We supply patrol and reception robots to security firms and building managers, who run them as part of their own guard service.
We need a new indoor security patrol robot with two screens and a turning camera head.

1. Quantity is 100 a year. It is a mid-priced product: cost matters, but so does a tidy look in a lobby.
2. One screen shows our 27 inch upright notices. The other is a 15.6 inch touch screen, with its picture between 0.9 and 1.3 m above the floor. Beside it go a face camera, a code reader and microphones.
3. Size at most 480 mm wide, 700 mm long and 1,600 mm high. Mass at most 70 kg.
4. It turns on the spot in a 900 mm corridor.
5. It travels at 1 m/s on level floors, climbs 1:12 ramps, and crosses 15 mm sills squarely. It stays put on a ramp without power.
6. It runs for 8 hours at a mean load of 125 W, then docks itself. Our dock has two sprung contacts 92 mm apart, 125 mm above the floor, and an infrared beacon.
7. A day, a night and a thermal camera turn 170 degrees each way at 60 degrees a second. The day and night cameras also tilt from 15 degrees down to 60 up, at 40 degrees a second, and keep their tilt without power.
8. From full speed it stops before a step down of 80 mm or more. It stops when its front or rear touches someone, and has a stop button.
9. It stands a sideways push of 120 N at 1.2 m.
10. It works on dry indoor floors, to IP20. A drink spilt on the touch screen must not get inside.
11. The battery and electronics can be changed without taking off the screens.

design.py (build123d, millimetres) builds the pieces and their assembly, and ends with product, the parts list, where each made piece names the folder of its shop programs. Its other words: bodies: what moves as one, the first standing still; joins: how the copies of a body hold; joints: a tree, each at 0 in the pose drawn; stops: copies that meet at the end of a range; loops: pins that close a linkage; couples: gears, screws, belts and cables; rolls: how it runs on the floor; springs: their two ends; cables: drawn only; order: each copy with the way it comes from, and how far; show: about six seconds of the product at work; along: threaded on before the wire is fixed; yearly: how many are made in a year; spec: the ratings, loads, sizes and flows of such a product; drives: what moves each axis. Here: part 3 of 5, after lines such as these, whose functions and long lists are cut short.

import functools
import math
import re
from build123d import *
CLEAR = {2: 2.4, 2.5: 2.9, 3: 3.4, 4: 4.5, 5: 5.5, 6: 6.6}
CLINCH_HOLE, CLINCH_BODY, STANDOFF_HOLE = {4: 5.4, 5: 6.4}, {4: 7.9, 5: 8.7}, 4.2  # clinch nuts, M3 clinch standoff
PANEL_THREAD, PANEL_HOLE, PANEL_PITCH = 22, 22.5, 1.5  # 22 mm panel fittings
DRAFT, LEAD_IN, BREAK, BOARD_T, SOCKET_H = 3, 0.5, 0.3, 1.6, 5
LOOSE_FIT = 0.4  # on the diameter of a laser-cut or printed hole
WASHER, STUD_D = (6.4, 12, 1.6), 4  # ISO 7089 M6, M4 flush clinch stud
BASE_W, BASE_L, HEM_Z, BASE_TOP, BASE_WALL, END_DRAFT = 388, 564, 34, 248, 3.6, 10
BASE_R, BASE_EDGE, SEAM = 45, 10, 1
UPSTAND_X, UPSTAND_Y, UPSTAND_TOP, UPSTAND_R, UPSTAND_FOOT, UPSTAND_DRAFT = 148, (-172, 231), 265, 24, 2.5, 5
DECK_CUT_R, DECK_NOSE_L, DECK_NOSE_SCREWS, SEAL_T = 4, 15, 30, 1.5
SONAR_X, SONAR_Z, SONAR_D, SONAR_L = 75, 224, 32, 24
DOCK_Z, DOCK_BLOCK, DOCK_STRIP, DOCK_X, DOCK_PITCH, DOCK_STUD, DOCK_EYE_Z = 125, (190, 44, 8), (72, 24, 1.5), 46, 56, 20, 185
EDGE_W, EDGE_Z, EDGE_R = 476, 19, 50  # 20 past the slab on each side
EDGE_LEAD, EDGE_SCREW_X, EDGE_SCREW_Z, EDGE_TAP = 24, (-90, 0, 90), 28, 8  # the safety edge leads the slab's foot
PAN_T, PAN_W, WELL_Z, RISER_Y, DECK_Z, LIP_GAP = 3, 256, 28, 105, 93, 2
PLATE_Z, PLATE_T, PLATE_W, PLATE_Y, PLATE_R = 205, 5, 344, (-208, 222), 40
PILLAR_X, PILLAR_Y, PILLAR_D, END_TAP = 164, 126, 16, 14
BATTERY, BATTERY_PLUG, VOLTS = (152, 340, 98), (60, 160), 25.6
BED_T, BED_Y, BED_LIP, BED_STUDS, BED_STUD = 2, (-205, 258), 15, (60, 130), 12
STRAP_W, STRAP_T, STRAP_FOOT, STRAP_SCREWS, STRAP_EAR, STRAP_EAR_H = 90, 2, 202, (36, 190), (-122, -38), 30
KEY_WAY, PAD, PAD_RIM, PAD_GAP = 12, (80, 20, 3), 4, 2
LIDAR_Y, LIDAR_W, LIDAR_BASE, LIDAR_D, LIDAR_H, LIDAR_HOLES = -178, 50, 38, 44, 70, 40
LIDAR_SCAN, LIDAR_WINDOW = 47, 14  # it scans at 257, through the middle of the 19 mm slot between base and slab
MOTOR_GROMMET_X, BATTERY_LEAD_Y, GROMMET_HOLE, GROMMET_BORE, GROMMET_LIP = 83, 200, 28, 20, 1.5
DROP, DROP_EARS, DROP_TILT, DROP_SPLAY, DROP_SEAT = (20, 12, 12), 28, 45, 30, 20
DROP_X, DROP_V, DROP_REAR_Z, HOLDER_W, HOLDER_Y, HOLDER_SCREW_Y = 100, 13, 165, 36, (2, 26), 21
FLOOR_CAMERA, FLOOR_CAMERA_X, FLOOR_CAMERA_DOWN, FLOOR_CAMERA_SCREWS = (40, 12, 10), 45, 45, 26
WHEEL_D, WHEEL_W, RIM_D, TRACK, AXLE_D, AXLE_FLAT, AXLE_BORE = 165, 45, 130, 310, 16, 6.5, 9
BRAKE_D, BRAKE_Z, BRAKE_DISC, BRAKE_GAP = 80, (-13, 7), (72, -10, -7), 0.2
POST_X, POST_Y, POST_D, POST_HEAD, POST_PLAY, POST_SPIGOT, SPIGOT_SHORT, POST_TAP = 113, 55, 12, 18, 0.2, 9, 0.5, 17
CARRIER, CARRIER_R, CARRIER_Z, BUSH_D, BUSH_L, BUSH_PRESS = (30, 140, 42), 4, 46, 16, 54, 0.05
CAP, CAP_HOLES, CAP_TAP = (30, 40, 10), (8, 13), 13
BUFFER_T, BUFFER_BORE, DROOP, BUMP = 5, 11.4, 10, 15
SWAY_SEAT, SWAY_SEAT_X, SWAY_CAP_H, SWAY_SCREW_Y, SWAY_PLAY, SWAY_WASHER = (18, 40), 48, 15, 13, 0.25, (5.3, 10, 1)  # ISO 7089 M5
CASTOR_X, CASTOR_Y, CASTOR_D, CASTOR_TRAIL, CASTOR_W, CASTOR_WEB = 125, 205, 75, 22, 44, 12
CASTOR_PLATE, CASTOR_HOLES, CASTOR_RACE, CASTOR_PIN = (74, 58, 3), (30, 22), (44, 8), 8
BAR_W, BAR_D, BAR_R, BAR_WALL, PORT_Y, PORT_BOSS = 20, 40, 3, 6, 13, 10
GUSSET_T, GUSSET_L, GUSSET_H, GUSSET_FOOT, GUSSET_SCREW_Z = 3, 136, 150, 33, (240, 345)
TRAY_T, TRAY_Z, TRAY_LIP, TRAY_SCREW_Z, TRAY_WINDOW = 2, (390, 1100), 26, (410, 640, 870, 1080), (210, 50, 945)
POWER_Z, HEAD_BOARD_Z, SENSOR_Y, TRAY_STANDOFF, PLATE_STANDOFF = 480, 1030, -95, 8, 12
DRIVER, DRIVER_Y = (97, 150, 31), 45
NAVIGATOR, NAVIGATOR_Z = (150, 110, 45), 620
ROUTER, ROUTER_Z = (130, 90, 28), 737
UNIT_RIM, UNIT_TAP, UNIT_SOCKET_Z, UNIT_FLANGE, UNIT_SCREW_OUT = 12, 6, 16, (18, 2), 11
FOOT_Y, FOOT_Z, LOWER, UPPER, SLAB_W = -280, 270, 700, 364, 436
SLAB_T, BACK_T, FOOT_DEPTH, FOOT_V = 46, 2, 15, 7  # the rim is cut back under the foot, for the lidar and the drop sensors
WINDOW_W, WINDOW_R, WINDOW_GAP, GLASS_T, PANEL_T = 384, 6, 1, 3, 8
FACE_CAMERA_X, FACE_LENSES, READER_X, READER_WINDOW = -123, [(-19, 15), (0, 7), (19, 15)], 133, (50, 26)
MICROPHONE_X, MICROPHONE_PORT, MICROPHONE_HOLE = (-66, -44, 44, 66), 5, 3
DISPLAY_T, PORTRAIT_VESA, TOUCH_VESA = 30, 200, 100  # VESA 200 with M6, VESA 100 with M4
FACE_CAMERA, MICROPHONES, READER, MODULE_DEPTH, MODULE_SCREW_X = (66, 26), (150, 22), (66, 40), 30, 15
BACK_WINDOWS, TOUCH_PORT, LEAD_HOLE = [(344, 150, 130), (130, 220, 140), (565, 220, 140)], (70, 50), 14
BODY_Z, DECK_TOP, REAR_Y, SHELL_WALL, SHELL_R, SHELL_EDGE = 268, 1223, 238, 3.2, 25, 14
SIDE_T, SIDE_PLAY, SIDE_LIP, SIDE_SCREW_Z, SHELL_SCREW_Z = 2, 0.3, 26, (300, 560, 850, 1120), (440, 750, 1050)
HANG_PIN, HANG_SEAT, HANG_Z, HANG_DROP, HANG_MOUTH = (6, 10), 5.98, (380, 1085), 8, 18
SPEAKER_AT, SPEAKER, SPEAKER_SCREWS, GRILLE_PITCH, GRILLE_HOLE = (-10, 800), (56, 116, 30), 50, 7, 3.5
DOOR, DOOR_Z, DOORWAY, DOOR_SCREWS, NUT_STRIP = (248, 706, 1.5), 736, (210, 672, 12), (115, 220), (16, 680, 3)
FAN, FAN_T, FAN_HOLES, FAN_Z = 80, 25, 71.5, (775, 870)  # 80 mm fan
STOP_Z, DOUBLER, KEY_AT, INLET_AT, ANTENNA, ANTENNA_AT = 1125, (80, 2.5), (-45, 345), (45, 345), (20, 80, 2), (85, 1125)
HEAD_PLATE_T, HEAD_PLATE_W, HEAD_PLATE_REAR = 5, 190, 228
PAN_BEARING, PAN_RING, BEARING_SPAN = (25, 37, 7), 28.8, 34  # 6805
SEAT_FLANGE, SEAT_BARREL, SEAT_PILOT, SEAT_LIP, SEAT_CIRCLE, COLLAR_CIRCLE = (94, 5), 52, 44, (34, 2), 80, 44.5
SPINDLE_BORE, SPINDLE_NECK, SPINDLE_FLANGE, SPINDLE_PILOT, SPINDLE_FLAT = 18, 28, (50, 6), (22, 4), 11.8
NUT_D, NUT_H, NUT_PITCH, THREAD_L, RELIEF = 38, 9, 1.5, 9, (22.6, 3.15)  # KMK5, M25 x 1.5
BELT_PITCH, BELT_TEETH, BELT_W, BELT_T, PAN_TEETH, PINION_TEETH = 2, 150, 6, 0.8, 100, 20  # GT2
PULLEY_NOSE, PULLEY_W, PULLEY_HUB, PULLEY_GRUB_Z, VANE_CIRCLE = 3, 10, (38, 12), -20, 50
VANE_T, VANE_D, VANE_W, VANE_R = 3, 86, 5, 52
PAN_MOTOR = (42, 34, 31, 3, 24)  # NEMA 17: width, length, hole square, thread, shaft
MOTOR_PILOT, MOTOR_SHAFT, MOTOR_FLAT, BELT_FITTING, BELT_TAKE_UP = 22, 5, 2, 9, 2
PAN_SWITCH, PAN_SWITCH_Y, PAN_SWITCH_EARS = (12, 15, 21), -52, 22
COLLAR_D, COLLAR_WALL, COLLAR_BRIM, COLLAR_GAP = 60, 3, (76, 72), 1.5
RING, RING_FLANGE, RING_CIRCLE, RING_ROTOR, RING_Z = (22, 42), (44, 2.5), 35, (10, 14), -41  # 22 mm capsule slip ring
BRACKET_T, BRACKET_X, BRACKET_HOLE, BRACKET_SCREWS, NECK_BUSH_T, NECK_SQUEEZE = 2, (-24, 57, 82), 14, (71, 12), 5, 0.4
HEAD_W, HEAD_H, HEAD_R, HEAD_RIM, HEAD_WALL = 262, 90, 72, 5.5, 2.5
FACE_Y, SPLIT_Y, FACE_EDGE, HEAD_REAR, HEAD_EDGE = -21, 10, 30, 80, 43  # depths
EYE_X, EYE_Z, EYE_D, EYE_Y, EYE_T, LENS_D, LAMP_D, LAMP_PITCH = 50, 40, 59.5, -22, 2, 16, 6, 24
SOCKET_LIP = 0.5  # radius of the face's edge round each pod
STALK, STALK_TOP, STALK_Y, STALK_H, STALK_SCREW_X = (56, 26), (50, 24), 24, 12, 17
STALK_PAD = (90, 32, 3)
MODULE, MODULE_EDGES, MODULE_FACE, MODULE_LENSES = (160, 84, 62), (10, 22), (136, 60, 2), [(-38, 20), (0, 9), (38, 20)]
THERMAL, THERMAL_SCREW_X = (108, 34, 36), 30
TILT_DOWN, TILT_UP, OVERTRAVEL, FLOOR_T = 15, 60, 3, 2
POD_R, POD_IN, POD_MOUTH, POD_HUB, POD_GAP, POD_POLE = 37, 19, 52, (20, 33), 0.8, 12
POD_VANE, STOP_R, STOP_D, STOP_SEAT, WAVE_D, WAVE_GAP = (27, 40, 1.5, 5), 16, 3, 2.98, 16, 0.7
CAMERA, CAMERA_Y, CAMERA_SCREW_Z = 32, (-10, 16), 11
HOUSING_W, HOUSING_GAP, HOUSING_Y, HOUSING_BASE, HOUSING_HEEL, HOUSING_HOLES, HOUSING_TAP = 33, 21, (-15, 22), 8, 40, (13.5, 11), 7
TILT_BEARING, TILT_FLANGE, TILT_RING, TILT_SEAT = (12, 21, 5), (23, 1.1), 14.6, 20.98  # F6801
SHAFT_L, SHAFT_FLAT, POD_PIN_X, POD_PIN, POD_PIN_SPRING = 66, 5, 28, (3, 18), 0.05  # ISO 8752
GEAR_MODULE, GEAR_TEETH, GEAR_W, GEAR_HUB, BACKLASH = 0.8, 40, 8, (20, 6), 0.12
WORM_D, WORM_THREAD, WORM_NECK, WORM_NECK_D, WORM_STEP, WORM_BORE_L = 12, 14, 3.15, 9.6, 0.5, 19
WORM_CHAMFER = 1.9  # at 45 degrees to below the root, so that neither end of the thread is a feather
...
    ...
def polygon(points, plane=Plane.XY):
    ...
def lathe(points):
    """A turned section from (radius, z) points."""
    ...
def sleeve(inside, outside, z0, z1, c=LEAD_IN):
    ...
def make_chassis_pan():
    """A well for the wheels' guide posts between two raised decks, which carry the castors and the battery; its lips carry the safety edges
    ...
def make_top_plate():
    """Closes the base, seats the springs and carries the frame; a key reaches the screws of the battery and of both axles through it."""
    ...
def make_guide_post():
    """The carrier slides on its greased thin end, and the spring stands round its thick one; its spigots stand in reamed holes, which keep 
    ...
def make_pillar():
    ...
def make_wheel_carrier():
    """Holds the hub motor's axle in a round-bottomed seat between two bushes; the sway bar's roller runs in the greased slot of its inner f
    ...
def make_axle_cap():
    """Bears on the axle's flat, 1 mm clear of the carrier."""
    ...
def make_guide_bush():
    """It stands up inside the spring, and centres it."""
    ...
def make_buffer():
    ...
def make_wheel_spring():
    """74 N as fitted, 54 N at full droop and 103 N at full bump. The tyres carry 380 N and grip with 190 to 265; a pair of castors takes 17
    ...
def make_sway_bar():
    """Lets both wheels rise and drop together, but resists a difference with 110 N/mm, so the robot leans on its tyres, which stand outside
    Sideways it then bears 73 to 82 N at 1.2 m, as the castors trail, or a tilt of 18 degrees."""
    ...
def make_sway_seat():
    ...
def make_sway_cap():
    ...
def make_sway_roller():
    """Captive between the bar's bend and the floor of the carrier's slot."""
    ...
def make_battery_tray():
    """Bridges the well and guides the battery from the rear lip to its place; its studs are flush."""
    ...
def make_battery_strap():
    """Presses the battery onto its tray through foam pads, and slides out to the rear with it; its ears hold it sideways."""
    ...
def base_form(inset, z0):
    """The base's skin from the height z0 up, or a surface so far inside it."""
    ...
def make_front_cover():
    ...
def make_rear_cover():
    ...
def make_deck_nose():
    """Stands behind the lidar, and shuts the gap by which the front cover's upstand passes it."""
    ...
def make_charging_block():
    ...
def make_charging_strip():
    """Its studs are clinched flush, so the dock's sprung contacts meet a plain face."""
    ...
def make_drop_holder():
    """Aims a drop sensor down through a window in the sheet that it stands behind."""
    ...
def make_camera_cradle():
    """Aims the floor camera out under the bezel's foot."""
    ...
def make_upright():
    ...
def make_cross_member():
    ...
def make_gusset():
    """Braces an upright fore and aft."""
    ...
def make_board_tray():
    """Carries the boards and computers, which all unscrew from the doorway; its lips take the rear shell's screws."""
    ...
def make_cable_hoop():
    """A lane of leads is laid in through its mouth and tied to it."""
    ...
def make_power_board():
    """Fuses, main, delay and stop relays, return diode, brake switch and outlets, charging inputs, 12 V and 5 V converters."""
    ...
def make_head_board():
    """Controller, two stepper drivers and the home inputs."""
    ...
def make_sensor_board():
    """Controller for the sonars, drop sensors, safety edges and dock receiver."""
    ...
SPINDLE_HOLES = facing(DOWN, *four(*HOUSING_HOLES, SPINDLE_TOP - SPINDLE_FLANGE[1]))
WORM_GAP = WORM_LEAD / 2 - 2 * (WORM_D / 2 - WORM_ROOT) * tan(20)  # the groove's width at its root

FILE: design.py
def make_worm():
    """One right-hand start at 3.8 degrees, which locks itself; it runs in grease, in two bearings of its own that take its 56 N of thrust."""
    end, over, nose, tail, c = WORM_THREAD / 2, WORM_TIP + 0.3, NOSE_BEARING[0] / 2, TAIL_BEARING[0] / 2, BREAK
    wide, turns = WORM_GAP / 2 + (over - WORM_ROOT) * tan(20), math.ceil(end / WORM_LEAD + 0.5)
    with BuildPart() as groove:
        with BuildLine() as path:
            Helix(WORM_LEAD, WORM_LEAD, WORM_D / 2)
        sweep(lathe([(WORM_ROOT, -WORM_GAP / 2), (over, -wide), (over, wide), (WORM_ROOT, WORM_GAP / 2)]), path.line, is_frenet=True)
    with BuildPart() as worm:
        Cylinder(WORM_TIP, WORM_THREAD, rotation=(0, 0, 180))
        chamfer(worm.edges().filter_by(GeomType.CIRCLE), WORM_CHAMFER)
        for k in range(-turns, turns):
            add(groove.part.moved(Pos(0, 0, k * WORM_LEAD) * Rot(0, 0, 90)), mode=Mode.SUBTRACT)
        revolve(lathe([(0, WORM_START), (nose - c, WORM_START), (nose, WORM_START + c), (nose, NOSE_Z), (NOSE_RING / 2, NOSE_Z), (NOSE_RING / 2, -end), (0, -end)]))
        revolve(lathe([(0, end), (WORM_NECK_D / 2, end), (WORM_NECK_D / 2, WORM_HUB[0]), (WORM_TIP, WORM_HUB[0]), (WORM_TIP, WORM_HUB[1]), (TAIL_RING / 2, WORM_HUB[1]), (TAIL_RING / 2, TAIL_Z),
                       (tail, TAIL_Z), (tail, WORM_END - c), (tail - c, WORM_END), (0, WORM_END)]))
        bore(facing(UP, (0, 0, WORM_END)), MOTOR_SHAFT, WORM_BORE_L)
        lead_in(facing(UP, (0, 0, WORM_END)), MOTOR_SHAFT)
        bore(WORM_GRUB, 3, WORM_TIP)
    return worm.part


def make_worm_housing():
    """Carries both of the worm's bearings, and is open below for the wheel and the set screw; it centres on the motor's shaft before its screws are tightened."""
    r, flange, seat, nose, face, c = CAGE_D / 2, CAGE_FLANGE[0] / 2, TAIL_BEARING[1] / 2, NOSE_SEAT / 2, HOUSING_Y[1], BREAK
    floor, under = NOSE_Z - NOSE_FLANGE[1], face - CAGE_FLANGE[1]
    with BuildPart() as housing:
        revolve(lathe([(nose, WORM_START), (r - CAGE_NOSE, WORM_START), (r, WORM_START + CAGE_NOSE), (r, under), (flange, under), (flange, face), (seat + c, face), (seat, face - c),
                       (seat, TAIL_Z), (CAGE_BORE / 2, TAIL_Z), (CAGE_BORE / 2, floor), (nose + c, floor), (nose, floor - c)]))
        block(about(2 * CAGE_D), (CAGE_FLAT, CAGE_D), (WORM_START, WORM_HUB[1]), Mode.SUBTRACT)
        pierce(CAGE_HOLES, CLEAR[2.5], CAGE_FLANGE[1])
    return housing.part


def make_motor_plate():
    """Its slots set the worm's mesh, and the head's leads leave under its arch."""
    with BuildPart() as plate:
        with BuildSketch(Plane.XZ.offset(-HOUSING_Y[1])):
            with Locations((0, sum(MOTOR_PLATE_Z) / 2)):
                RectangleRounded(MOTOR_PLATE_W, MOTOR_PLATE_Z[1] - MOTOR_PLATE_Z[0], 2)
            RectangleRounded(ARCH[0], 2 * ARCH[1], 4, mode=Mode.SUBTRACT)
            with Locations(*[(h.position.X, h.position.Z) for h in HOUSING_BACK]):
                SlotCenterToCenter(1, CLEAR[3], rotation=90, mode=Mode.SUBTRACT)
            with Locations((0, WORM_Z)):
                Circle((MOTOR_PILOT + LOOSE_FIT) / 2, mode=Mode.SUBTRACT)
                with GridLocations(TILT_MOTOR[2], TILT_MOTOR[2], 2, 2):
                    Circle(CLEAR[2.5] / 2, mode=Mode.SUBTRACT)
        extrude(amount=-MOTOR_PLATE_T)
    return plate.part


def make_camera_pod():
    """A ball that turns in the face's socket; its hub is reamed, and pinned to the shaft without play; the ends of its curved groove are the tilt stops, 4 degrees past each limit."""
    flat, nose, hub = (x - EYE_X for x in (POD_IN, BEARING_OUT + WAVE_GAP, POD_HUB[1]))
    front = EYE_Y + EYE_T
    groove = Edge.make_three_point_arc(*circle_of(2 * STOP_R, (-90 - TILT_DOWN - OVERTRAVEL, -90, -90 + TILT_UP + OVERTRAVEL), 0))
    with BuildPart() as ball:
        Sphere(POD_R, rotation=(0, 90, 0))
        split(bisect_by=Plane.XZ.offset(-front), keep=Keep.BOTTOM)
        split(bisect_by=Plane.YZ.offset(flat))
    with BuildPart() as room:
        Sphere(POD_R - HEAD_WALL, rotation=(0, 90, 0))
        split(bisect_by=Plane.XZ.offset(-front - 2), keep=Keep.BOTTOM)
        split(bisect_by=Plane.YZ.offset(flat + 5))
        bore(facing(RIGHT, (flat, 0, 0)), POD_HUB[0], hub - flat)
        bore(raised(CAMERA_HOLES, POD_R), 8, POD_R)
    with BuildPart() as pod:
        add(ball.part)
        add(room.part, mode=Mode.SUBTRACT)
        bore(facing(FRONT, (0, front, 0)), POD_MOUTH - 3, 3)
        boss(facing(RIGHT, (flat, 0, 0)), WAVE_D, flat - nose)
        pierce(POD_BORE, TILT_BEARING[0], hub - nose)
        lead_in(POD_BORE, TILT_BEARING[0])
        pierce(POD_PIN_HOLE, POD_PIN[0], POD_HUB[0])
        bore(facing(LEFT, (POD_R, 0, 0)), POD_POLE, 2 * HEAD_WALL)
        with BuildSketch(Plane.YZ.offset(flat)):
            SlotArc(groove, STOP_D + 0.6)
        extrude(amount=3, mode=Mode.SUBTRACT)
        block(about(POD_VANE[2], POD_VANE[0] - EYE_X), (POD_R - 10, POD_VANE[1]), about(POD_VANE[3]))
        bore(raised(CAMERA_HOLES, POD_R), CLEAR[2], POD_R)
        bore(raised(CAMERA_HOLES, POD_R), 4.6, POD_R - 4)
    return pod.part


def make_eye_ring():
    with BuildPart() as ring:
        revolve(sleeve(LENS_D + 0.6, EYE_D, 0, EYE_T, 0))
        pierce(facing(UP, *four(LAMP_PITCH / 2, LAMP_PITCH / 2, EYE_T)), LAMP_D + 0.6, EYE_T)
    return ring.part


def dome(inset, y, edge):
    """The head's outline, so far in, from the split to y, with its far edge rounded."""
    with BuildPart() as form:
        extrude(rounded(HEAD_W - 2 * inset, 2 * (HEAD_H - inset), HEAD_R - inset, Plane.XZ.offset(-SPLIT_Y)), SPLIT_Y - y)
        fillet(form.edges().group_by(Axis.Y)[0 if y < SPLIT_Y else -1], edge)
        split(bisect_by=Plane.XY.offset(FLOOR_T))
    return form.part


def make_head_face():
    with BuildPart() as face:
        add(dome(HEAD_RIM, FACE_Y, FACE_EDGE))
        add(dome(HEAD_RIM + HEAD_WALL, FACE_Y + HEAD_WALL, FACE_EDGE - HEAD_WALL), mode=Mode.SUBTRACT)
        with Locations(*[(s * EYE_X, 0, EYE_Z) for s in BOTH]):
            Sphere(POD_R + POD_GAP, rotation=(90, 0, 0), mode=Mode.SUBTRACT)
        skin = dome(HEAD_RIM, FACE_Y, FACE_EDGE).shell()
        lips = [e for seat in face.faces().filter_by(GeomType.SPHERE) for e in seat.edges() if skin.distance_to(e @ 0.5) < LOOSE_FIT]
        fillet(lips, SOCKET_LIP)
        boss(behind(FACE_HOLES, 0), *HEAD_BOSS)
        bore(FACE_HOLES, *HEAD_PILOT)
    return face.part


def make_head_shell():
    """Its front flange shows as a pale rim round the face."""
    rim = HEAD_RIM + HEAD_WALL
    with BuildPart() as room:
        add(dome(HEAD_WALL, HEAD_REAR - HEAD_WALL, HEAD_EDGE - HEAD_WALL))
        split(bisect_by=Plane.XZ.offset(-SPLIT_Y - HEAD_WALL), keep=Keep.BOTTOM)
    with BuildPart() as shell:
        add(dome(0, HEAD_REAR, HEAD_EDGE))
        add(room.part, mode=Mode.SUBTRACT)
        extrude(rounded(HEAD_W - 2 * rim, 2 * (HEAD_H - rim), HEAD_R - rim, Plane.XZ.offset(-SPLIT_Y)), -HEAD_WALL, mode=Mode.SUBTRACT)
        boss(behind(HEAD_SHELL_HOLES, 0), HEAD_BOSS[0] + 3, HEAD_BOSS[1])
        bore(HEAD_SHELL_HOLES, *HEAD_PILOT)
        block(about(STALK_PAD[0]), (SPLIT_Y + HEAD_WALL, SPLIT_Y + HEAD_WALL + STALK_PAD[1]), (HEAD_H - HEAD_WALL - STALK_PAD[2], HEAD_H - HEAD_WALL))
        pierce(STALK_HOLES, CLEAR[3], HEAD_WALL + STALK_PAD[2])
        pierce(facing(UP, (0, STALK_Y, HEAD_H)), LEAD_HOLE, HEAD_WALL + STALK_PAD[2])
    return shell.part


def make_stalk():
    with BuildPart() as stalk:
        loft([rounded(*STALK, 9), rounded(*STALK_TOP, 8, Plane.XY.offset(STALK_H))])
        pierce(ear_holes(2 * STALK_SCREW_X, STALK_H), CLEAR[3], STALK_H)
        pierce(facing(UP, (0, 0, STALK_H)), LEAD_HOLE, STALK_H)
    return stalk.part

def module_form(inset):
    with BuildPart() as form:
        extrude(stadium(MODULE[0] - 2 * inset, MODULE[1] - 2 * inset), MODULE[2] / 2 - inset, both=True)
        fillet(form.edges().group_by(Axis.Z)[-1], MODULE_EDGES[0] - inset)
        fillet(form.edges().group_by(Axis.Z)[0], MODULE_EDGES[1] - inset)
    return form.part


def make_module_shell():
    front, bottom = Plane.XY.offset(MODULE[2] / 2), -MODULE[1] / 2
    feet = facing(FRONT, *[(s * STALK_SCREW_X, bottom, 0) for s in BOTH])
    with BuildPart() as room:
        add(module_form(HEAD_WALL))
        split(bisect_by=front.offset(-MODULE_FACE[2] - 2), keep=Keep.BOTTOM)
        bore(feet, HEAD_BOSS[0], HEAD_BOSS[1] + 1)
        bore(behind(THERMAL_HOLES, 0), 11, MODULE[2])
    with BuildPart() as shell:
        add(module_form(0))
        add(room.part, mode=Mode.SUBTRACT)
        extrude(stadium(*MODULE_FACE[:2], front), -MODULE_FACE[2], mode=Mode.SUBTRACT)
        extrude(stadium(MODULE_FACE[0] - 8, MODULE_FACE[1] - 8, front), -MODULE_FACE[2] - 3, mode=Mode.SUBTRACT)
        bore(feet, HEAD_PILOT[0], HEAD_PILOT[1] + 2)
        pierce(facing(FRONT, (0, bottom, 0)), LEAD_HOLE, HEAD_WALL)
        bore(raised(THERMAL_HOLES, MODULE[2]), CLEAR[3], MODULE[2])
        bore(raised(THERMAL_HOLES, MODULE[2]), 6.5, MODULE[2] - 3)
    return shell.part


def make_module_face():
    with BuildPart() as face:
        with BuildSketch():
            SlotOverall(MODULE_FACE[0] - 0.6, MODULE_FACE[1] - 0.6)
            for x, d in MODULE_LENSES:
                with Locations((x, 0)):
                    Circle(d / 2 + 0.3, mode=Mode.SUBTRACT)
        extrude(amount=-MODULE_FACE[2])
    return face.part



HEADS = {"ISO4762": {2: (3.8, 2), 2.5: (4.5, 2.5), 3: (5.5, 3), 4: (7, 4), 5: (8.5, 5), 6: (10, 6)},
         "ISO7380": {3: (5.7, 1.65), 4: (7.6, 2.2), 5: (9.5, 2.75), 6: (10.5, 3.3)}, "TAPPING": {2.9: (5.5, 2.4), 3.5: (6.6, 2.9)}}
NUTS, NYLON_RING = {4: (7, 3.2), 5: (8, 4.7), 6: (10, 5.2)}, {4: 1.8, 5: 1.5, 6: 1.8}  # across the flats and height; ISO 10511
SPEAKER_SOCKET = Plane((0, SPEAKER[1] / 2, -SPEAKER[2] / 2), x_dir=LEFT, z_dir=REAR).location
MODULE_SOCKET, CAMERA_SOCKET, THERMAL_SOCKET = facing(DOWN, (0, 0, -MODULE_DEPTH)) + facing(LEFT, (CAMERA / 2, 0, 0)) + facing(FRONT, (0, -THERMAL[1] / 2, 0))
STOP_BLOCK, KEY_L, INLET_L, PANEL_NUT = (14, 42), 30, 22, (26, 5)
CASTOR_NECK = -CASTOR_PLATE[2] - CASTOR_RACE[1]
AXLE_END, AXLE_SHOULDER = (POST_X + s * CARRIER[0] / 2 - TRACK / 2 for s in (-1, 1))


@functools.cache
def make_screw(standard):
    kind, d, length = re.fullmatch(r"(\w+) M?([\d.]+)x([\d.]+)", standard).groups()
    d, length = float(d), float(length)
    wide, high = HEADS[kind][d] if kind in HEADS else (d, 0)
    point = [(0.1 * d, -length), (d / 2, 0.8 * d - length)] if kind == "TAPPING" else [(0.38 * d, -length), (d / 2, 0.12 * d - length)]
    head = {"ISO4762": [(wide / 2, 0), (wide / 2, 0.9 * high), (0.45 * wide, high)], "TAPPING": [(wide / 2, 0), (wide / 2, 0.58 * high), (0.34 * wide, high)],
            "ISO7380": [(wide / 2, 0), (wide / 2, 0.15 * high), (0.45 * wide, 0.4 * high), (0.35 * wide, 0.75 * high), (0.24 * wide, high)], "ISO4026": []}[kind]
    with BuildPart() as screw:
        revolve(lathe([(0, -length), *point, (d / 2, 0), *head, (0, high)]))
        with BuildSketch(Plane.XY.offset(high)):
            RegularPolygon(d * (0.38 if kind == "ISO4762" else 0.25), 6, major_radius=False)
        extrude(amount=-0.35 * d, mode=Mode.SUBTRACT)
    return screw.part


def make_nut(d, across, height):
    with BuildPart() as nut:
        with BuildSketch():
            RegularPolygon(across / 2, 6, major_radius=False)
            Circle(d / 2, mode=Mode.SUBTRACT)
        extrude(amount=height)
    return nut.part


def make_lock_nut(d):
    across, height = NUTS[d]
    top = height + NYLON_RING[d]
    with BuildPart() as nut:
        add(make_nut(d, across, height))
        revolve(lathe([(d / 2, height), (0.47 * across, height), (0.4 * across, top), (d / 2, top)]))
    return nut.part


def make_ring(inside, outside, z0, z1):
    with BuildPart() as ring:
        revolve(sleeve(inside, outside, z0, z1, 0))
    return ring.part


def make_clinch_nut(d):
    r, shank, body = d / 2, CLINCH_HOLE[d] / 2, CLINCH_BODY[d] / 2
    with BuildPart() as nut:
        revolve(lathe([(r, -0.9), (shank, -0.9), (shank, 0), (body, 0), (body, 2), (r, 2)]))
    return nut.part


def make_dowel(d, length):
    with BuildPart() as dowel:
        Cylinder(d / 2, length, align=ON_BASE)
        chamfer(dowel.edges().filter_by(GeomType.CIRCLE), d / 10)
    return dowel.part


def make_spring_pin():
    """Drawn a little larger than its hole, against which it springs."""
    d, length = POD_PIN
    with BuildPart() as pin:
        revolve(sleeve(0.6 * d, d + POD_PIN_SPRING, *about(length), 0.2))
        block((0, d), about(0.3), about(length), Mode.SUBTRACT)
    return pin.part


def make_stud(length):
    with BuildPart() as stud:
        Cylinder(STUD_D / 2, length, align=ON_BASE)
    return stud.part


def make_hub_stator():
    r, brake, (z0, z1) = AXLE_D / 2, BRAKE_D / 2, BRAKE_Z
    with BuildPart() as stator:
        revolve(lathe([(0, AXLE_END), (r, AXLE_END), (r, AXLE_SHOULDER), (12, AXLE_SHOULDER), (12, z1), (brake, z1), (brake, z0), (55, z0), (55, 13), (r, 13), (r, 19), (0, 19)]))
        block((-r, -AXLE_FLAT), about(AXLE_D), (AXLE_END, AXLE_SHOULDER), Mode.SUBTRACT)
        bore(facing(DOWN, (0, 0, AXLE_END)), AXLE_BORE, 8)
    return stator.part


def make_wheel_brake():
    """Springs clamp the disc whenever its coil has no current; both wheels hold 97 N, against 50 on a 1:12 ramp."""
    r, (z0, z1), slot, near, far = BRAKE_D / 2, BRAKE_Z, BRAKE_DISC[0] / 2 + 1, BRAKE_DISC[1] - BRAKE_GAP, BRAKE_DISC[2] + BRAKE_GAP
    with BuildPart() as brake:
        revolve(lathe([(22, z0), (r, z0), (r, z1), (12, z1), (12, far), (slot, far), (slot, near), (22, near)]))
    return brake.part


def make_brake_disc():
    d, near, far = BRAKE_DISC
    with BuildPart() as disc:
        revolve(lathe([(13, -13.1), (20, -13.1), (20, near), (d / 2, near), (d / 2, far), (13, far)]))
    return disc.part


def make_hub_rotor():
    w, r = WHEEL_W / 2, RIM_D / 2
    with BuildPart() as rotor:
        revolve(lathe([(12.05, -w), (r, -w), (r, w), (r - 6, w), (r - 9, w - 2), (24, w - 2), (20, w), (0, w), (0, 19.1), (8.05, 19.1), (8.05, 13.1), (20, 13.1), (20, 16), (56, 16), (56, -16),
                       (20, -16), (20, -13.1), (12.05, -13.1)]))
    return rotor.part


def make_tyre():
    with BuildPart() as tyre:
        revolve(sleeve(RIM_D, WHEEL_D, *about(WHEEL_W), 0))
        fillet(tyre.edges().filter_by(GeomType.CIRCLE).group_by(SortBy.RADIUS)[-1], 10)
    return tyre.part


def make_castor_plate():
    with BuildPart() as plate:
        extrude(rounded(*CASTOR_PLATE[:2], 6), -CASTOR_PLATE[2])
        revolve(lathe([(0, -1), (CASTOR_RACE[0] / 2, -1), (CASTOR_RACE[0] / 2, CASTOR_NECK), (4, CASTOR_NECK), (4, CASTOR_NECK - 8), (5, CASTOR_NECK - 8), (5, CASTOR_NECK - 10), (0, CASTOR_NECK - 10)]))
        pierce(raised(CASTOR_SCREWS, CASTOR_PLATE[2]), CLEAR[5], CASTOR_PLATE[2])
    return plate.part


def make_castor_fork():
    z, top, r = CASTOR_D / 2 - DECK_Z, CASTOR_NECK - 0.05, CASTOR_RACE[0] / 2
    with BuildPart() as fork:
        boss(facing(DOWN, (0, 0, top)), 2 * r, 5)
        extrude(polygon([(4 - r, top - 5), (r - 2, top - 5), (CASTOR_TRAIL + 16, z + 12), (CASTOR_TRAIL + 12, z - 12), (CASTOR_TRAIL - 12, z - 12), (6 - r, top - 16)], Plane.YZ), CASTOR_WEB / 2, both=True)
        bore(facing(UP, (0, 0, top)), 8.1, 8)
        bore(facing(UP, (0, 0, CASTOR_NECK - 7.95)), 10.1, 2.2)
        bore([CASTOR_AXLE * Pos(0, 0, CASTOR_WEB)], CASTOR_PIN + 0.1, 2 * CASTOR_WEB)
    return fork.part


def make_castor_wheel():
    r, a, b = CASTOR_D / 2, CASTOR_WEB / 2 + 0.2, CASTOR_W / 2
    half = [(CASTOR_PIN / 2, a), (8, a), (8, a + 1), (r - 2, a + 1), (r, a + 3), (r, b - 2), (r - 2, b), (r - 8, b), (r - 10, b - 2), (0, b - 2)]
    with BuildPart() as wheel:
        revolve(lathe([(x, -z) for x, z in half[::-1]] + half))
    return wheel.part


def make_battery():
    with BuildPart() as battery:
        extrude(rounded(*BATTERY[:2], 8, Plane.XY.offset(BED_TOP)), BATTERY[2])
        fillet(battery.edges().group_by(Axis.Z)[-1], 3)
        sockets(BATTERY_SOCKETS.values())
    return battery.part


def make_battery_pad():
    """Squeezed by a third."""
    with BuildPart() as pad:
        Box(*PAD, align=BELOW)
    return pad.part


def make_grommet():
    groove, lip, hole = GROMMET_HOLE / 2, GROMMET_HOLE / 2 + GROMMET_LIP, GROMMET_BORE / 2
    with BuildPart() as grommet:
        revolve(lathe([(hole, -2), (lip, -2), (lip, 0), (groove, 0), (groove, PLATE_T), (lip, PLATE_T), (lip, PLATE_T + 2), (hole, PLATE_T + 2)]))
    return grommet.part


def make_window_trim():
    def outline(grow, z):
        return rounded(TRAY_WINDOW[0] + 2 * grow, TRAY_WINDOW[1] + 2 * grow, 15 + grow, Plane((0, TRAY_WINDOW[2], z)))

    with BuildPart() as trim:
        extrude(outline(0, 0), TRAY_T)
        for z in (-GROMMET_LIP, TRAY_T):
            extrude(outline(GROMMET_LIP, z), GROMMET_LIP)
        extrude(outline(-GROMMET_LIP, 0), 4 * GROMMET_LIP, both=True, mode=Mode.SUBTRACT)
    return trim.part


def make_safety_edge():
    """A hollow rubber profile on a rail, bent round both corners under the hem; the rail widens there, to carry it past the slab."""
    with BuildPart() as edge:
        extrude(rounded(EDGE_W, 2 * (EDGE_LEAD - FOOT_Y), EDGE_R, Plane.XY.offset(EDGE_Z)), HEM_Z - SEAM - EDGE_Z)
        fillet(edge.edges().filter_by(Plane.XY), 4)
        add(base_form(LIP_IN, EDGE_Z - 5), mode=Mode.SUBTRACT)
        split(bisect_by=Plane((0, BASE_R - BASE_L / 2, 0), z_dir=FRONT))
        bore(EDGE_HOLES, 4, EDGE_TAP)
    return edge.part


def make_drop_sensor():
    with BuildPart() as sensor:
        Box(*DROP, align=ON_BASE)
        extrude(stadium(HOLDER_W, 8), 2)
        pierce(ear_holes(DROP_EARS, 2), CLEAR[3], 2)
        bore(facing(DOWN, *[(s * 3, 0, 0) for s in BOTH]), 4, 1)
        small_socket(Pos(0, 0, DROP[2]))
    return sensor.part


def make_floor_camera():
    with BuildPart() as camera:
        extrude(rounded(*FLOOR_CAMERA[:2], 1), -FLOOR_CAMERA[2])
        bore(ear_holes(10, 0), 4, 0.5)
        bore(FLOOR_CAMERA_HOLES, 2, 5)
        small_socket(FLOOR_CAMERA_SOCKET)
    return camera.part


def make_upright_seal():
    """Foam tape round three faces of an upright, where it passes the deck; squeezed by a third."""
    with BuildPart() as seal:
        with BuildSketch(Plane.XY.offset(UPSTAND_TOP - PLATE_TOP)):
            RectangleRounded(BAR_W + 2 * SEAL_T, BAR_D + 2 * SEAL_T, BAR_R + SEAL_T)
            RectangleRounded(BAR_W, BAR_D, BAR_R, mode=Mode.SUBTRACT)
        extrude(amount=BASE_TOP - BASE_WALL - UPSTAND_TOP)
        split(bisect_by=Plane.YZ.offset(BAR_R - BAR_W / 2))
    return seal.part


def make_lidar():
    with BuildPart() as lidar:
        extrude(rounded(LIDAR_W, LIDAR_W, 4), LIDAR_BASE)
        boss([Pos()], LIDAR_D, LIDAR_H)
        fillet(lidar.edges().group_by(Axis.Z)[-1], 5)
        revolve(sleeve(LIDAR_D - 2, LIDAR_W, *about(LIDAR_WINDOW, LIDAR_SCAN), 0), mode=Mode.SUBTRACT)
        sockets([LIDAR_SOCKET])
        bore(LIDAR_SCREWS, 3, UNIT_TAP + 1)
    return lidar.part


def make_sonar():
    with BuildPart() as sonar:
        boss([Pos()], SONAR_D, 2.5)
        fillet(sonar.edges().group_by(Axis.Z)[-1], 1.5)
        bore([Pos(0, 0, 2.5)], SONAR_D / 2, 0.8)
        boss(facing(DOWN, (0, 0, 0)), PANEL_THREAD, SONAR_L)
    return sonar.part


def make_unit(size, plugs, fins):
    """A cased unit with cooling fins and keyed sockets."""
    with BuildPart() as unit:
        extrude(rounded(*size[:2], 5), size[2])
        with Locations((0, 0, size[2])), GridLocations(size[0] / (fins + 1), 0, fins, 1):
            Box(size[0] / (fins + 1) / 2, size[1], 5, align=BELOW, mode=Mode.SUBTRACT)
        sockets(plugs.values())
    return unit.part


def make_wheel_driver():
    with BuildPart() as driver:
        add(make_unit(DRIVER, DRIVER_SOCKETS, 9))
        bore(unit_holes(DRIVER), 4, UNIT_TAP + 2)
    return driver.part


def make_flanged_unit(size, plugs, fins):
    with BuildPart() as unit:
        add(make_unit(size, plugs, fins))
        extrude(rounded(size[0] + 2 * UNIT_FLANGE[0], size[1] - 10, 4), UNIT_FLANGE[1])
        pierce(flange_holes(size), CLEAR[4], UNIT_FLANGE[1])
    return unit.part


def make_display(height, panel, vesa, thread, plugs):
    with BuildPart() as display:
        extrude(rounded(WINDOW_W, height, WINDOW_R, Plane.XY.offset(-GLASS_T)), GLASS_T - DISPLAY_T)
        extrude(rounded(vesa + 36, vesa + 36, 10, Plane.XY.offset(-DISPLAY_T)), DISPLAY_T - BACK_DEPTH)
        add(make_panel(panel), mode=Mode.SUBTRACT)
        sockets(plugs.values())
        bore(vesa_holes(vesa), thread, 12)
    return display.part


def make_panel(size):
    with BuildPart() as panel:
        extrude(rounded(*size, 1, Plane.XY.offset(-GLASS_T)), -PANEL_T)
    return panel.part


def make_glass(height):
    """It fills the window, and is bonded on the border round the picture."""
    with BuildPart() as glass:
        extrude(rounded(WINDOW_W, height, WINDOW_R), -GLASS_T)
    return glass.part


def make_window_seal(height):
    """Keeps a spilt drink out of the console."""
    with BuildPart() as seal:
        extrude(rounded(WINDOW_W + 2 * WINDOW_GAP, height + 2 * WINDOW_GAP, WINDOW_R + WINDOW_GAP), -GLASS_T)
        add(make_glass(height), mode=Mode.SUBTRACT)
    return seal.part


def make_port_seal(d):
    """Fills the gap round a lens or a microphone in the sensor strip."""
    return make_ring(d, d + 0.6, -GLASS_T, 0)


def make_reader_seal():
    with BuildPart() as seal:
        extrude(rounded(READER_WINDOW[0] + 0.6, READER_WINDOW[1] + 0.6, 2.3), -GLASS_T)
        extrude(rounded(*READER_WINDOW, 2), -GLASS_T, mode=Mode.SUBTRACT)
    return seal.part


def strip_module(size):
    with BuildPart() as module:
        extrude(rounded(*size, 3, Plane.XY.offset(-MODULE_DEPTH)), MODULE_DEPTH - GLASS_T - 0.3)
        bore(module_holes(), 3, UNIT_TAP)
        small_socket(MODULE_SOCKET)
    return module.part


def make_face_camera():
    with BuildPart() as camera:
        add(strip_module(FACE_CAMERA))
        for x, d in FACE_LENSES:
            boss(facing(DOWN, (x, 0, 0)), d, GLASS_T + 1)
            bore(facing(UP, (x, 0, 0)), d / 2, 1)
    return camera.part


def make_microphone_array():
    with BuildPart() as array:
        add(strip_module(MICROPHONES))
        boss(facing(DOWN, *[(x, 0, 0) for x in MICROPHONE_X]), MICROPHONE_PORT, GLASS_T + 1)
        bore(facing(UP, *[(x, 0, 0) for x in MICROPHONE_X]), MICROPHONE_HOLE, 2 * GLASS_T)
    return array.part


def make_code_reader():
    with BuildPart() as reader:
        add(strip_module(READER))
        extrude(rounded(*READER_WINDOW, 2), -GLASS_T - 1)
    return reader.part


def make_speaker():
    with BuildPart() as speaker:
        extrude(rounded(*SPEAKER[:2], 6), -SPEAKER[2])
        loft([stadium(84, 44, Plane.XY.rotated((0, 0, 90))), stadium(40, 20, Plane.XY.rotated((0, 0, 90)).offset(-10))], mode=Mode.SUBTRACT)
        sockets([SPEAKER_SOCKET])
        bore(SPEAKER_HOLES, 4, UNIT_TAP + 2)
    return speaker.part


def make_fan():
    with BuildPart() as fan:
        extrude(rounded(FAN, FAN, 4), -FAN_T)
        pierce([Pos()], FAN - 4, FAN_T)
        boss(facing(DOWN, (0, 0, -1)), 32, FAN_T - 2)
        block(about(FAN - 2), about(3), (-4, -1))
        with Locations(*[Rot(0, 0, k * 360 / 7) * Pos(25, 0, -14) * Rot(40, 0, 0) for k in range(7)]):
            Box(22, 20, 1.2)
        bore(FAN_SCREWS, CLEAR[4], FAN_T)
    return fan.part


def make_stop_button():
    with BuildPart() as button:
        revolve(lathe([(0, -14), (PANEL_THREAD / 2, -14), (PANEL_THREAD / 2, 0), (15, 0), (15, 9), (9, 9), (9, 15), (20, 17), (20, 24), (14, 28), (0, 29)]))
        Box(STOP_BLOCK[0], STOP_BLOCK[0], STOP_BLOCK[1], align=BELOW)
    return button.part


def panel_fitting(length):
    with BuildPart() as fitting:
        revolve(lathe([(0, -length), (PANEL_THREAD / 2, -length), (PANEL_THREAD / 2, 0), (14, 0), (14, 3), (12, 5), (0, 5)]))
    return fitting.part


def make_key_switch():
    with BuildPart() as switch:
        add(panel_fitting(KEY_L))
        block(about(2), about(9), (-10, 5), Mode.SUBTRACT)
    return switch.part


def make_charge_socket():
    with BuildPart() as inlet:
        add(panel_fitting(INLET_L))
        bore([Pos(0, 0, 5)], 16, 14)
        boss(facing(UP, *circle_of(8, (90, 210, 330), -9)), 2.4, 9)
    return inlet.part


def make_antenna():
    with BuildPart() as antenna:
        extrude(rounded(*ANTENNA[:2], 2), ANTENNA[2])
    return antenna.part


def make_stepper(motor):
    width, length, _, thread, _ = motor
    with BuildPart() as stepper:
        Box(width, width, length, align=BELOW)
        chamfer(stepper.edges().filter_by(Axis.Z), width / 14)
        boss([Pos()], MOTOR_PILOT, 2)
        bore([Pos(0, 0, 2)], MOTOR_SHAFT + 0.1, length)
        bore([Pos(0, 0, -6)], width / 2 + 0.4, length - 12)
        bore(motor_holes(motor), thread, 5)
    return stepper.part


def make_stepper_rotor(motor):
    width, length, _, _, shaft = motor
    with BuildPart() as rotor:
        boss([Pos(0, 0, 3 - length)], MOTOR_SHAFT, length + shaft - 3)
        boss([Pos(0, 0, 6.05 - length)], width / 2, length - 12.1)
        block((MOTOR_FLAT, MOTOR_SHAFT), about(2 * MOTOR_SHAFT), (4, shaft), Mode.SUBTRACT)
    return rotor.part


def belt_seat(pitch_r):
    """A GT2 pulley's tips lie 0.25 inside its pitch circle."""
    return pitch_r - 0.25


def toothed_rim(teeth, pitch_r, z):
    with BuildPart() as rim:
        with BuildSketch(Plane.XY.offset(z + 1)):
            Circle(belt_seat(pitch_r))
            with PolarLocations(belt_seat(pitch_r) - 0.2, teeth):
                Circle(0.55, mode=Mode.SUBTRACT)
        extrude(amount=PULLEY_W - 2)
        boss([Pos(0, 0, z), Pos(0, 0, z + PULLEY_W - 1)], 2 * round(pitch_r + 1.6), 1)
    return rim.part


def make_pan_pulley():
    with BuildPart() as pulley:
        add(toothed_rim(PAN_TEETH, PAN_PITCH_R, -PULLEY_NOSE - PULLEY_W))
        boss(facing(DOWN, (0, 0, 0)), SPINDLE_NECK, PULLEY_NOSE)
        boss([Pos(0, 0, PULLEY_END)], *PULLEY_HUB)
        pierce([Pos()], PAN_BEARING[0], -PULLEY_END)
        bore(PULLEY_GRUB, 4, PULLEY_HUB[0] / 2)
        bore(VANE_HOLES, 3, UNIT_TAP)
    return pulley.part


def make_pan_pinion():
    start = HEAD_PLATE_T + PULLEY_NOSE
    with BuildPart() as pinion:
        add(toothed_rim(PINION_TEETH, PINION_PITCH_R, start))
        boss([Pos(0, 0, start + PULLEY_W)], 16, 6)
        pierce([Pos(0, 0, PAN_MOTOR[4])], MOTOR_SHAFT, PAN_MOTOR[4])
        bore(PINION_GRUB, 3, 8)
    return pinion.part


def belt_outline(grow):
    big, small = belt_seat(PAN_PITCH_R) + grow, belt_seat(PINION_PITCH_R) + grow
    a = 90 + math.degrees(math.asin((big - small) / BELT_SPAN))
    with BuildSketch(Plane.XY.offset(BELT_Z)) as outline:
        with BuildLine():
            one, other = CenterArc((0, 0), big, -a, 2 * a), CenterArc((-BELT_SPAN, 0), small, a, 360 - 2 * a)
            Line(one @ 1, other @ 0)
            Line(other @ 1, one @ 0)
        make_face()
    return outline.sketch


def make_pan_belt():
    with BuildPart() as belt:
        extrude(belt_outline(BELT_T), BELT_W / 2, both=True)  # its back, without the teeth
        extrude(belt_outline(0), BELT_W / 2, both=True, mode=Mode.SUBTRACT)
    return belt.part


def make_spindle_nut():
    with BuildPart() as nut:
        revolve(sleeve(PAN_BEARING[0], NUT_D, -NUT_H, 0))
        with PolarLocations(NUT_D / 2, 4):
            Box(4, 5, NUT_H, align=BELOW, mode=Mode.SUBTRACT)
    return nut.part


def make_pan_switch():
    with BuildPart() as switch:
        Box(*PAN_SWITCH, align=ON_BASE)
        extrude(stadium(PAN_SWITCH_EARS + 7, 7), 2)
        block(about(PAN_SWITCH[0]), (-1, PAN_SWITCH[1]), about(VANE_T + 2, PULLEY_NOSE + PULLEY_W + VANE_T / 2), Mode.SUBTRACT)
        pierce(ear_holes(PAN_SWITCH_EARS, 2), CLEAR[3], 2)
    return switch.part


def make_tilt_switch():
    with BuildPart() as switch:
        Box(*TILT_SWITCH, align=ON_BASE)
        extrude(stadium(TILT_SWITCH_EARS + 5, 5), 2)
        block(about(POD_VANE[2] + 1.5), about(TILT_SWITCH[1]), (3, TILT_SWITCH[2]), Mode.SUBTRACT)
        pierce(ear_holes(TILT_SWITCH_EARS, 2), CLEAR[2], 2)
    return switch.part


def make_slip_ring():
    with BuildPart() as stator:
        boss(facing(DOWN, (0, 0, 0)), *RING)
        boss(facing(DOWN, (0, 0, 0)), *RING_FLANGE)
        bore([Pos()], RING_ROTOR[0] + 0.1, 2)
        bore([Pos(0, 0, -1.95)], RING[0] - 5.9, RING[1] - 5.9)
        pierce(raised(RING_HOLES, RING_FLANGE[1]), CLEAR[3], RING_FLANGE[1])
    return stator.part


def make_slip_ring_rotor():
    r, (nose, top) = RING[0] / 2 - 3, (RING_ROTOR[0] / 2, RING_ROTOR[1])
    with BuildPart() as rotor:
        revolve(lathe([(0, 4 - RING[1]), (r, 4 - RING[1]), (r, -2), (nose, -2), (nose, top - LEAD_IN), (nose - LEAD_IN, top), (0, top)]))
    return rotor.part


def make_flanged_ring(bearing, flange, inner):
    """The outer ring of a flanged bearing, round an inner ring of that diameter."""
    _, outside, width = bearing
    shield = (outside - inner) / 6
    with BuildPart() as ring:
        revolve(lathe([(inner / 2 + 0.2, -width), (outside / 2, -width), (outside / 2, -flange[1]), (flange[0] / 2, -flange[1]), (flange[0] / 2, 0), (outside / 2 - shield, 0),
                       (outside / 2 - shield, -0.3), (inner / 2 + 0.2, -0.3)]))
    return ring.part


def make_camera():
    with BuildPart() as camera:
        extrude(rounded(CAMERA, CAMERA, 3, Plane.XZ.offset(-CAMERA_Y[0])), CAMERA_Y[0] - CAMERA_Y[1])
        boss(facing(FRONT, (0, CAMERA_Y[0], 0)), LENS_D, CAMERA_Y[0] - EYE_Y)
        bore(facing(FRONT, (0, EYE_Y, 0)), LENS_D - 5, 1)
        boss(facing(FRONT, *[(x, CAMERA_Y[0], z) for x, z, _ in four(LAMP_PITCH / 2, LAMP_PITCH / 2)]), LAMP_D, CAMERA_Y[0] - EYE_Y - LEAD_IN)
        bore(CAMERA_HOLES, 2, 5)
        small_socket(CAMERA_SOCKET)
    return camera.part


def make_thermal_camera():
    with BuildPart() as camera:
        extrude(stadium(*THERMAL[:2], Plane.XY.offset(THERMAL_BACK)), THERMAL[2])
        for x, d in MODULE_LENSES:
            boss(facing(DOWN, (x, 0, MODULE[2] / 2)), d, 10)
            bore(facing(UP, (x, 0, MODULE[2] / 2)), d - 4, 1)
        bore(THERMAL_HOLES, 3, UNIT_TAP + 1)
        small_socket(THERMAL_SOCKET)
    return camera.part


# ---------------------------------------------------------------- screws: standard and the places of their heads

# Machine screws without a lock nut, and all set screws, have a nylon locking patch, which their standards' names don't say
ON_TILT_BEARINGS = within(ON_TILT, facing(LEFT, (BEARING_OUT, 0, 0)) + facing(RIGHT, (-BEARING_OUT, 0, 0)))
ON_PAN_BEARINGS = [ON_PAN * Pos(0, 0, z) for z in (0, BEARING_SPAN)]
SCREWS = {
    "Castor screw": ("ISO7380 M5x14", within(ON_CASTORS, raised(CASTOR_SCREWS, CASTOR_PLATE[2]))),
    "Foot screw": ("ISO7380 M6x12", raised(POST_FEET, WASHER[2]) + PILLAR_FEET),
    "Edge screw": ("ISO7380 M4x10", EDGE_SCREWS),
    "Drop screw": ("TAPPING 2.9x9.5", within(ON_DROPS, ear_holes(DROP_EARS, 2))),
    "Holder screw": ("TAPPING 2.9x9.5", within(ON_LOWER, FRONT_HOLDER_HOLES) + REAR_HOLDER_HOLES),
    "Floor camera screw": ("ISO4762 M2x6", within(ON_FLOOR_CAMERA, raised(FLOOR_CAMERA_HOLES, HEAD_WALL))),
    "Cradle screw": ("TAPPING 2.9x9.5", within(ON_LOWER * ON_CRADLE, raised(CRADLE_HOLES, BACK_T))),
    "Sway screw": ("ISO4762 M5x50", within(ON_SWAY_SEATS, raised(SWAY_HOLES, SWAY_CAP_H + SWAY_WASHER[2]))),
    "Cap screw": ("ISO4762 M5x20", within(ON_CARRIERS, raised(CAP_SCREWS, AXLE_Z + AXLE_FLAT - CARRIER_TOP + CAP[2]))),
    "Strap screw": ("ISO7380 M5x10", raised(STRAP_HOLES, BED_T + STRAP_T)),
    "Lidar screw": ("ISO7380 M3x10", within(ON_LIDAR, raised(LIDAR_SCREWS, PLATE_T))),
    "Deck nose screw": ("TAPPING 2.9x13", within(ON_DECK_NOSE, raised(DECK_NOSE_HOLES, PLATE_T))),
    "Driver screw": ("ISO7380 M4x10", within(ON_DRIVER, raised(unit_holes(DRIVER), PLATE_T))),
    "Sensor board screw": ("ISO7380 M3x6", PLATE_BOARD_HOLES),
    "Upright screw": ("ISO7380 M6x16", within(ON_UPRIGHTS, raised(BAR_FEET, PLATE_T))),
    "Cross screw": ("ISO7380 M6x16", within(ON_UPRIGHTS, raised(CROSS_HOLES, BAR_WALL - BAR_W))),
    "Pillar screw": ("ISO7380 M6x16", PILLAR_TOPS),
    "Post screw": ("ISO7380 M6x16", [p * Pos(0, 0, GUSSET_T if p.position.Y > 0 else WASHER[2]) for p in POST_TOPS]),
    "Heel screw": ("ISO7380 M6x16", raised(GUSSET_HEELS, GUSSET_T)),
    "Gusset screw": ("ISO7380 M5x10", within(ON_UPRIGHTS, raised(GUSSET_HOLES, GUSSET_T))),
    "Cover screw": ("ISO7380 M4x10", COVER_HOLES),
    "Unit screw": ("ISO7380 M4x8", TRAY_UNIT_HOLES),
    "Board screw": ("ISO7380 M3x6", TRAY_BOARD_HOLES),

    "Hoop screw": ("TAPPING 2.9x9.5", within(ON_HOOPS, raised(HOOP_HOLES, TRAY_T))),
    "Tray screw": ("ISO7380 M4x8", within(ON_TRAY, TRAY_SCREWS)),
    "Bezel screw": ("TAPPING 3.5x13", within(ON_LOWER, BOSS_HOLES)),
    "Portrait screw": ("ISO7380 M6x10", within(ON_LOWER * ON_PORTRAIT, raised(vesa_holes(PORTRAIT_VESA), BACK_T))),
    "Touch screw": ("ISO7380 M4x10", within(ON_LOWER * ON_TOUCH, raised(vesa_holes(TOUCH_VESA), BACK_T))),
    "Strip screw": ("ISO7380 M3x20", within(ON_LOWER * ON_STRIP, raised(STRIP_HOLES, SLAB_T - MODULE_DEPTH))),
    "Speaker screw": ("ISO7380 M4x8", within(ON_SPEAKERS, raised(SPEAKER_HOLES, SIDE_T))),
    "Lip screw": ("ISO7380 M4x8", within(ON_LOWER, raised(LIP_HOLES, SIDE_T))),
    "Floor screw": ("ISO7380 M4x8", raised(SOLE_HOLES, SIDE_T)),
    "Side screw": ("ISO7380 M4x8", within(ON_UPRIGHTS, raised(SIDE_HOLES, SIDE_PLAY + SIDE_T))),
    "Shell screw": ("ISO7380 M4x8", SHELL_HOLES),
    "Fan screw": ("ISO7380 M4x35", within(ON_FANS, raised(FAN_SCREWS, DOOR[2]))),
    "Door screw": ("ISO7380 M4x10", within(ON_DOOR, raised(DOOR_HOLES, DOOR[2]))),
    "Seat screw": ("ISO4762 M5x10", within(ON_PAN, raised(SEAT_HOLES, SEAT_FLANGE[1]))),
    "Collar screw": ("ISO7380 M3x8", within(ON_PAN, raised(COLLAR_HOLES, COLLAR_WALL))),
    "Pan motor screw": ("ISO4762 M3x8", within(ON_PAN_MOTOR, raised(motor_holes(PAN_MOTOR), HEAD_PLATE_T))),
    "Pan switch screw": ("ISO7380 M3x6", within(ON_PAN, raised(PAN_SWITCH_HOLES, 2))),
    "Vane screw": ("ISO7380 M3x8", within(ON_PAN, raised(VANE_HOLES, VANE_T))),
    "Ring screw": ("ISO7380 M3x5", within(ON_RING, raised(RING_HOLES, RING_FLANGE[1]))),
    "Bracket screw": ("ISO7380 M4x6", within(ON_PAN, raised(BRACKET_HOLES, BRACKET_T))),
    "Pulley set screw": ("ISO4026 M4x6", within(ON_PAN, raised(PULLEY_GRUB, SPINDLE_FLAT + 6 - PULLEY_HUB[0] / 2))),
    "Pinion set screw": ("ISO4026 M3x5", within(ON_PAN_MOTOR, raised(PINION_GRUB, MOTOR_FLAT + 5 - 8))),
    "Head plate screw": ("ISO7380 M6x16", within(ON_UPRIGHTS, raised(UPRIGHT_HEADS, HEAD_PLATE_T))),
    "Spindle screw": ("ISO4762 M3x14", within(ON_PAN, SPINDLE_HOLES)),
    "Wheel set screw": ("ISO4026 M3x5", within(ON_GEAR, raised(GEAR_GRUB, SHAFT_FLAT + 5 - GEAR_HUB[0] / 2))),
    "Worm set screw": ("ISO4026 M3x4", within(ON_WORM, raised(WORM_GRUB, MOTOR_FLAT + 4 - WORM_TIP))),
    "Tilt motor screw": ("ISO4762 M2.5x8", within(ON_WORM, CAGE_HOLES)),
    "Motor plate screw": ("ISO4762 M3x8", within(ON_HEAD, raised(HOUSING_BACK, MOTOR_PLATE_T))),
    "Tilt switch screw": ("ISO4762 M2x4", within(ON_HEAD, raised(TILT_SWITCH_HOLES, 2))),
    "Junction screw": ("ISO7380 M3x6", within(ON_HEAD, JUNCTION_HOLES)),
    "Camera screw": ("ISO4762 M2x8", within(ON_PODS, raised(CAMERA_HOLES, 4))),
    "Face screw": ("TAPPING 2.9x9.5", within(ON_HEAD, raised(FACE_HOLES, FLOOR_T))),
    "Head screw": ("TAPPING 2.9x9.5", within(ON_HEAD, raised(HEAD_SHELL_HOLES, FLOOR_T))),
    "Stalk screw": ("TAPPING 2.9x25", within(ON_HEAD, STALK_HOLES)),
    "Thermal screw": ("ISO7380 M3x8", within(ON_MODULE, raised(THERMAL_HOLES, 3))),
}


def placed(piece, places):
    return [at * piece for at in places]


def screws(name):
    return placed(make_screw(SCREWS[name][0]), SCREWS[name][1])


if __name__ == "__main__":
    assembly = Compound(children=[
        make_chassis_pan(),  # Chassis pan-1
        make_top_plate(),  # Top plate-1
        *placed(make_pillar(), [Pos(p) for p in four(PILLAR_X, PILLAR_Y, DECK_UP)]),  # Pillar
        *placed(make_guide_post(), raised(ON_POSTS, WELL_TOP)),  # Guide post
        *placed(make_buffer(), raised(ON_POSTS, WELL_TOP) + raised(ON_POSTS, BUSH_TOP + BUMP)),  # Buffer
        *placed(make_ring(*WASHER[:2], 0, WASHER[2]), POST_FEET + [p for p in POST_TOPS if p.position.Y < 0]),  # Post washer
        *placed(make_wheel_spring(), raised(ON_POSTS, CARRIER_TOP)),  # Wheel spring
        *placed(make_wheel_carrier(), ON_CARRIERS),  # Wheel carrier
        *placed(make_guide_bush(), raised(ON_POSTS, CARRIER_Z)),  # Guide bush
        *placed(make_axle_cap(), raised(ON_CARRIERS, AXLE_Z + AXLE_FLAT - CARRIER_Z)),  # Axle cap
        ON_SWAY_BAR * make_sway_bar(),  # Sway bar-1
        *placed(make_sway_roller(), ON_SWAY_ENDS),  # Sway roller
        *placed(make_sway_seat(), ON_SWAY_SEATS),  # Sway seat
        *placed(make_sway_cap(), ON_SWAY_SEATS),  # Sway cap
        *placed(make_ring(*SWAY_WASHER[:2], 0, SWAY_WASHER[2]), within(ON_SWAY_SEATS, raised(SWAY_HOLES, SWAY_CAP_H))),  # Sway washer
        *placed(make_clinch_nut(5), behind(SWAY_FEET, PAN_T)),  # Sway nut
        *placed(make_hub_stator(), ON_WHEELS),  # Hub stator
        *placed(make_hub_rotor(), ON_WHEELS),  # Hub rotor
        *placed(make_wheel_brake(), ON_WHEELS),  # Wheel brake
        *placed(make_brake_disc(), ON_WHEELS),  # Brake disc
        *placed(make_tyre(), ON_WHEELS),  # Tyre
        *placed(make_castor_plate(), ON_CASTORS),  # Castor plate
        *placed(make_castor_fork(), ON_CASTORS),  # Castor fork
        *placed(make_castor_wheel(), within(ON_CASTORS, [CASTOR_AXLE])),  # Castor wheel
        *placed(make_lock_nut(5), within(ON_CASTORS, behind(CASTOR_SCREWS, PAN_T))),  # Castor nut
        make_battery_tray(),  # Battery tray-1
        *placed(make_stud(BED_STUD), behind(BED_HOLES, -BED_T)),  # Tray stud
        *placed(make_lock_nut(4), behind(BED_HOLES, PAN_T)),  # Tray nut
        make_battery(),  # Battery-1
        make_battery_strap(),  # Battery strap-1
        *placed(make_battery_pad(), ON_PADS),  # Battery pad
        *placed(make_clinch_nut(5), behind(STRAP_HOLES, PAN_T)),  # Strap nut
        *placed(make_grommet(), ON_GROMMETS),  # Grommet
        *placed(make_safety_edge(), SIDES),  # Safety edge
        *placed(make_drop_holder(), ON_HOLDERS),  # Drop holder
        *placed(make_drop_sensor(), ON_DROPS),  # Drop sensor
        ON_LIDAR * make_lidar(),  # Lidar-1
        ON_DECK_NOSE * make_deck_nose(),  # Deck nose-1
        ON_LOWER * ON_CRADLE * make_camera_cradle(),  # Camera cradle-1
        ON_FLOOR_CAMERA * make_floor_camera(),  # Floor camera-1
        ON_DRIVER * make_wheel_driver(),  # Wheel driver-1
        ON_SENSOR_BOARD * make_sensor_board(),  # Sensor board-1
        *placed(make_ring(3, STANDOFF_HOLE, 0, PLATE_STANDOFF), raised(PLATE_BOARD_HOLES, -BOARD_T - PLATE_STANDOFF)),  # Plate standoff
        make_front_cover(),  # Front cover-1
        make_rear_cover(),  # Rear cover-1
        *placed(make_sonar(), ON_SONARS),  # Sonar
        ON_DOCK_EYE * make_sonar(),  # Dock receiver-1
        *placed(make_nut(PANEL_THREAD, *PANEL_NUT), behind(ON_SONARS, BASE_WALL) + behind([ON_STOP], SHELL_WALL + DOUBLER[1]) + behind([ON_KEY, ON_INLET], SHELL_WALL) + behind([ON_DOCK_EYE], BASE_WALL)),  # Panel nut
        ON_DOCK * make_charging_block(),  # Charging block-1
        *placed(make_charging_strip(), [ON_DOCK * Pos(s * DOCK_X, 0, DOCK_BLOCK[2]) for s in BOTH]),  # Charging strip
        *placed(make_stud(DOCK_STUD), within(ON_DOCK, behind(DOCK_HOLES, -DOCK_BLOCK[2] - DOCK_STRIP[2]))),  # Contact stud
        *placed(make_nut(4, *NUTS[4]), [at for depth in (BASE_WALL, BASE_WALL + NUTS[4][1]) for at in within(ON_DOCK, behind(DOCK_HOLES, depth))]),  # Contact nut
        *placed(make_upright(), ON_UPRIGHTS),  # Upright
        *placed(make_upright_seal(), ON_UPRIGHTS),  # Upright seal
        *placed(make_dowel(*HANG_PIN), within(ON_UPRIGHTS, raised(HANG_HOLES, -BAR_WALL))),  # Hanger pin
        *placed(make_cross_member(), ON_CROSSES),  # Cross member
        *placed(make_gusset(), ON_UPRIGHTS),  # Gusset
        *placed(make_lock_nut(6), behind(GUSSET_HEELS, PLATE_T)),  # Heel nut
        ON_TRAY * make_board_tray(),  # Board tray-1
        ON_TRAY * make_window_trim(),  # Window trim-1
        *placed(make_cable_hoop(), ON_HOOPS),  # Cable hoop
        *placed(make_ring(3, STANDOFF_HOLE, 0, TRAY_STANDOFF), raised(TRAY_BOARD_HOLES, -BOARD_T - TRAY_STANDOFF)),  # Tray standoff
        *placed(make_clinch_nut(4), behind(SHELL_HOLES, SHELL_WALL + TRAY_T) + within(ON_LOWER, behind(LIP_HOLES, BACK_T)) + behind(COVER_HOLES, BASE_WALL + PAN_T)),  # Clinch nut
        *placed(make_clinch_nut(4), behind(TRAY_UNIT_HOLES, UNIT_FLANGE[1] + TRAY_T)),  # Unit nut
        ON_POWER_BOARD * make_power_board(),  # Power board-1
        ON_HEAD_BOARD * make_head_board(),  # Head board-1
        ON_NAVIGATOR * make_flanged_unit(NAVIGATOR, NAVIGATOR_SOCKETS, 15),  # Navigation computer-1
        ON_ROUTER * make_flanged_unit(ROUTER, ROUTER_SOCKETS, 5),  # Router-1
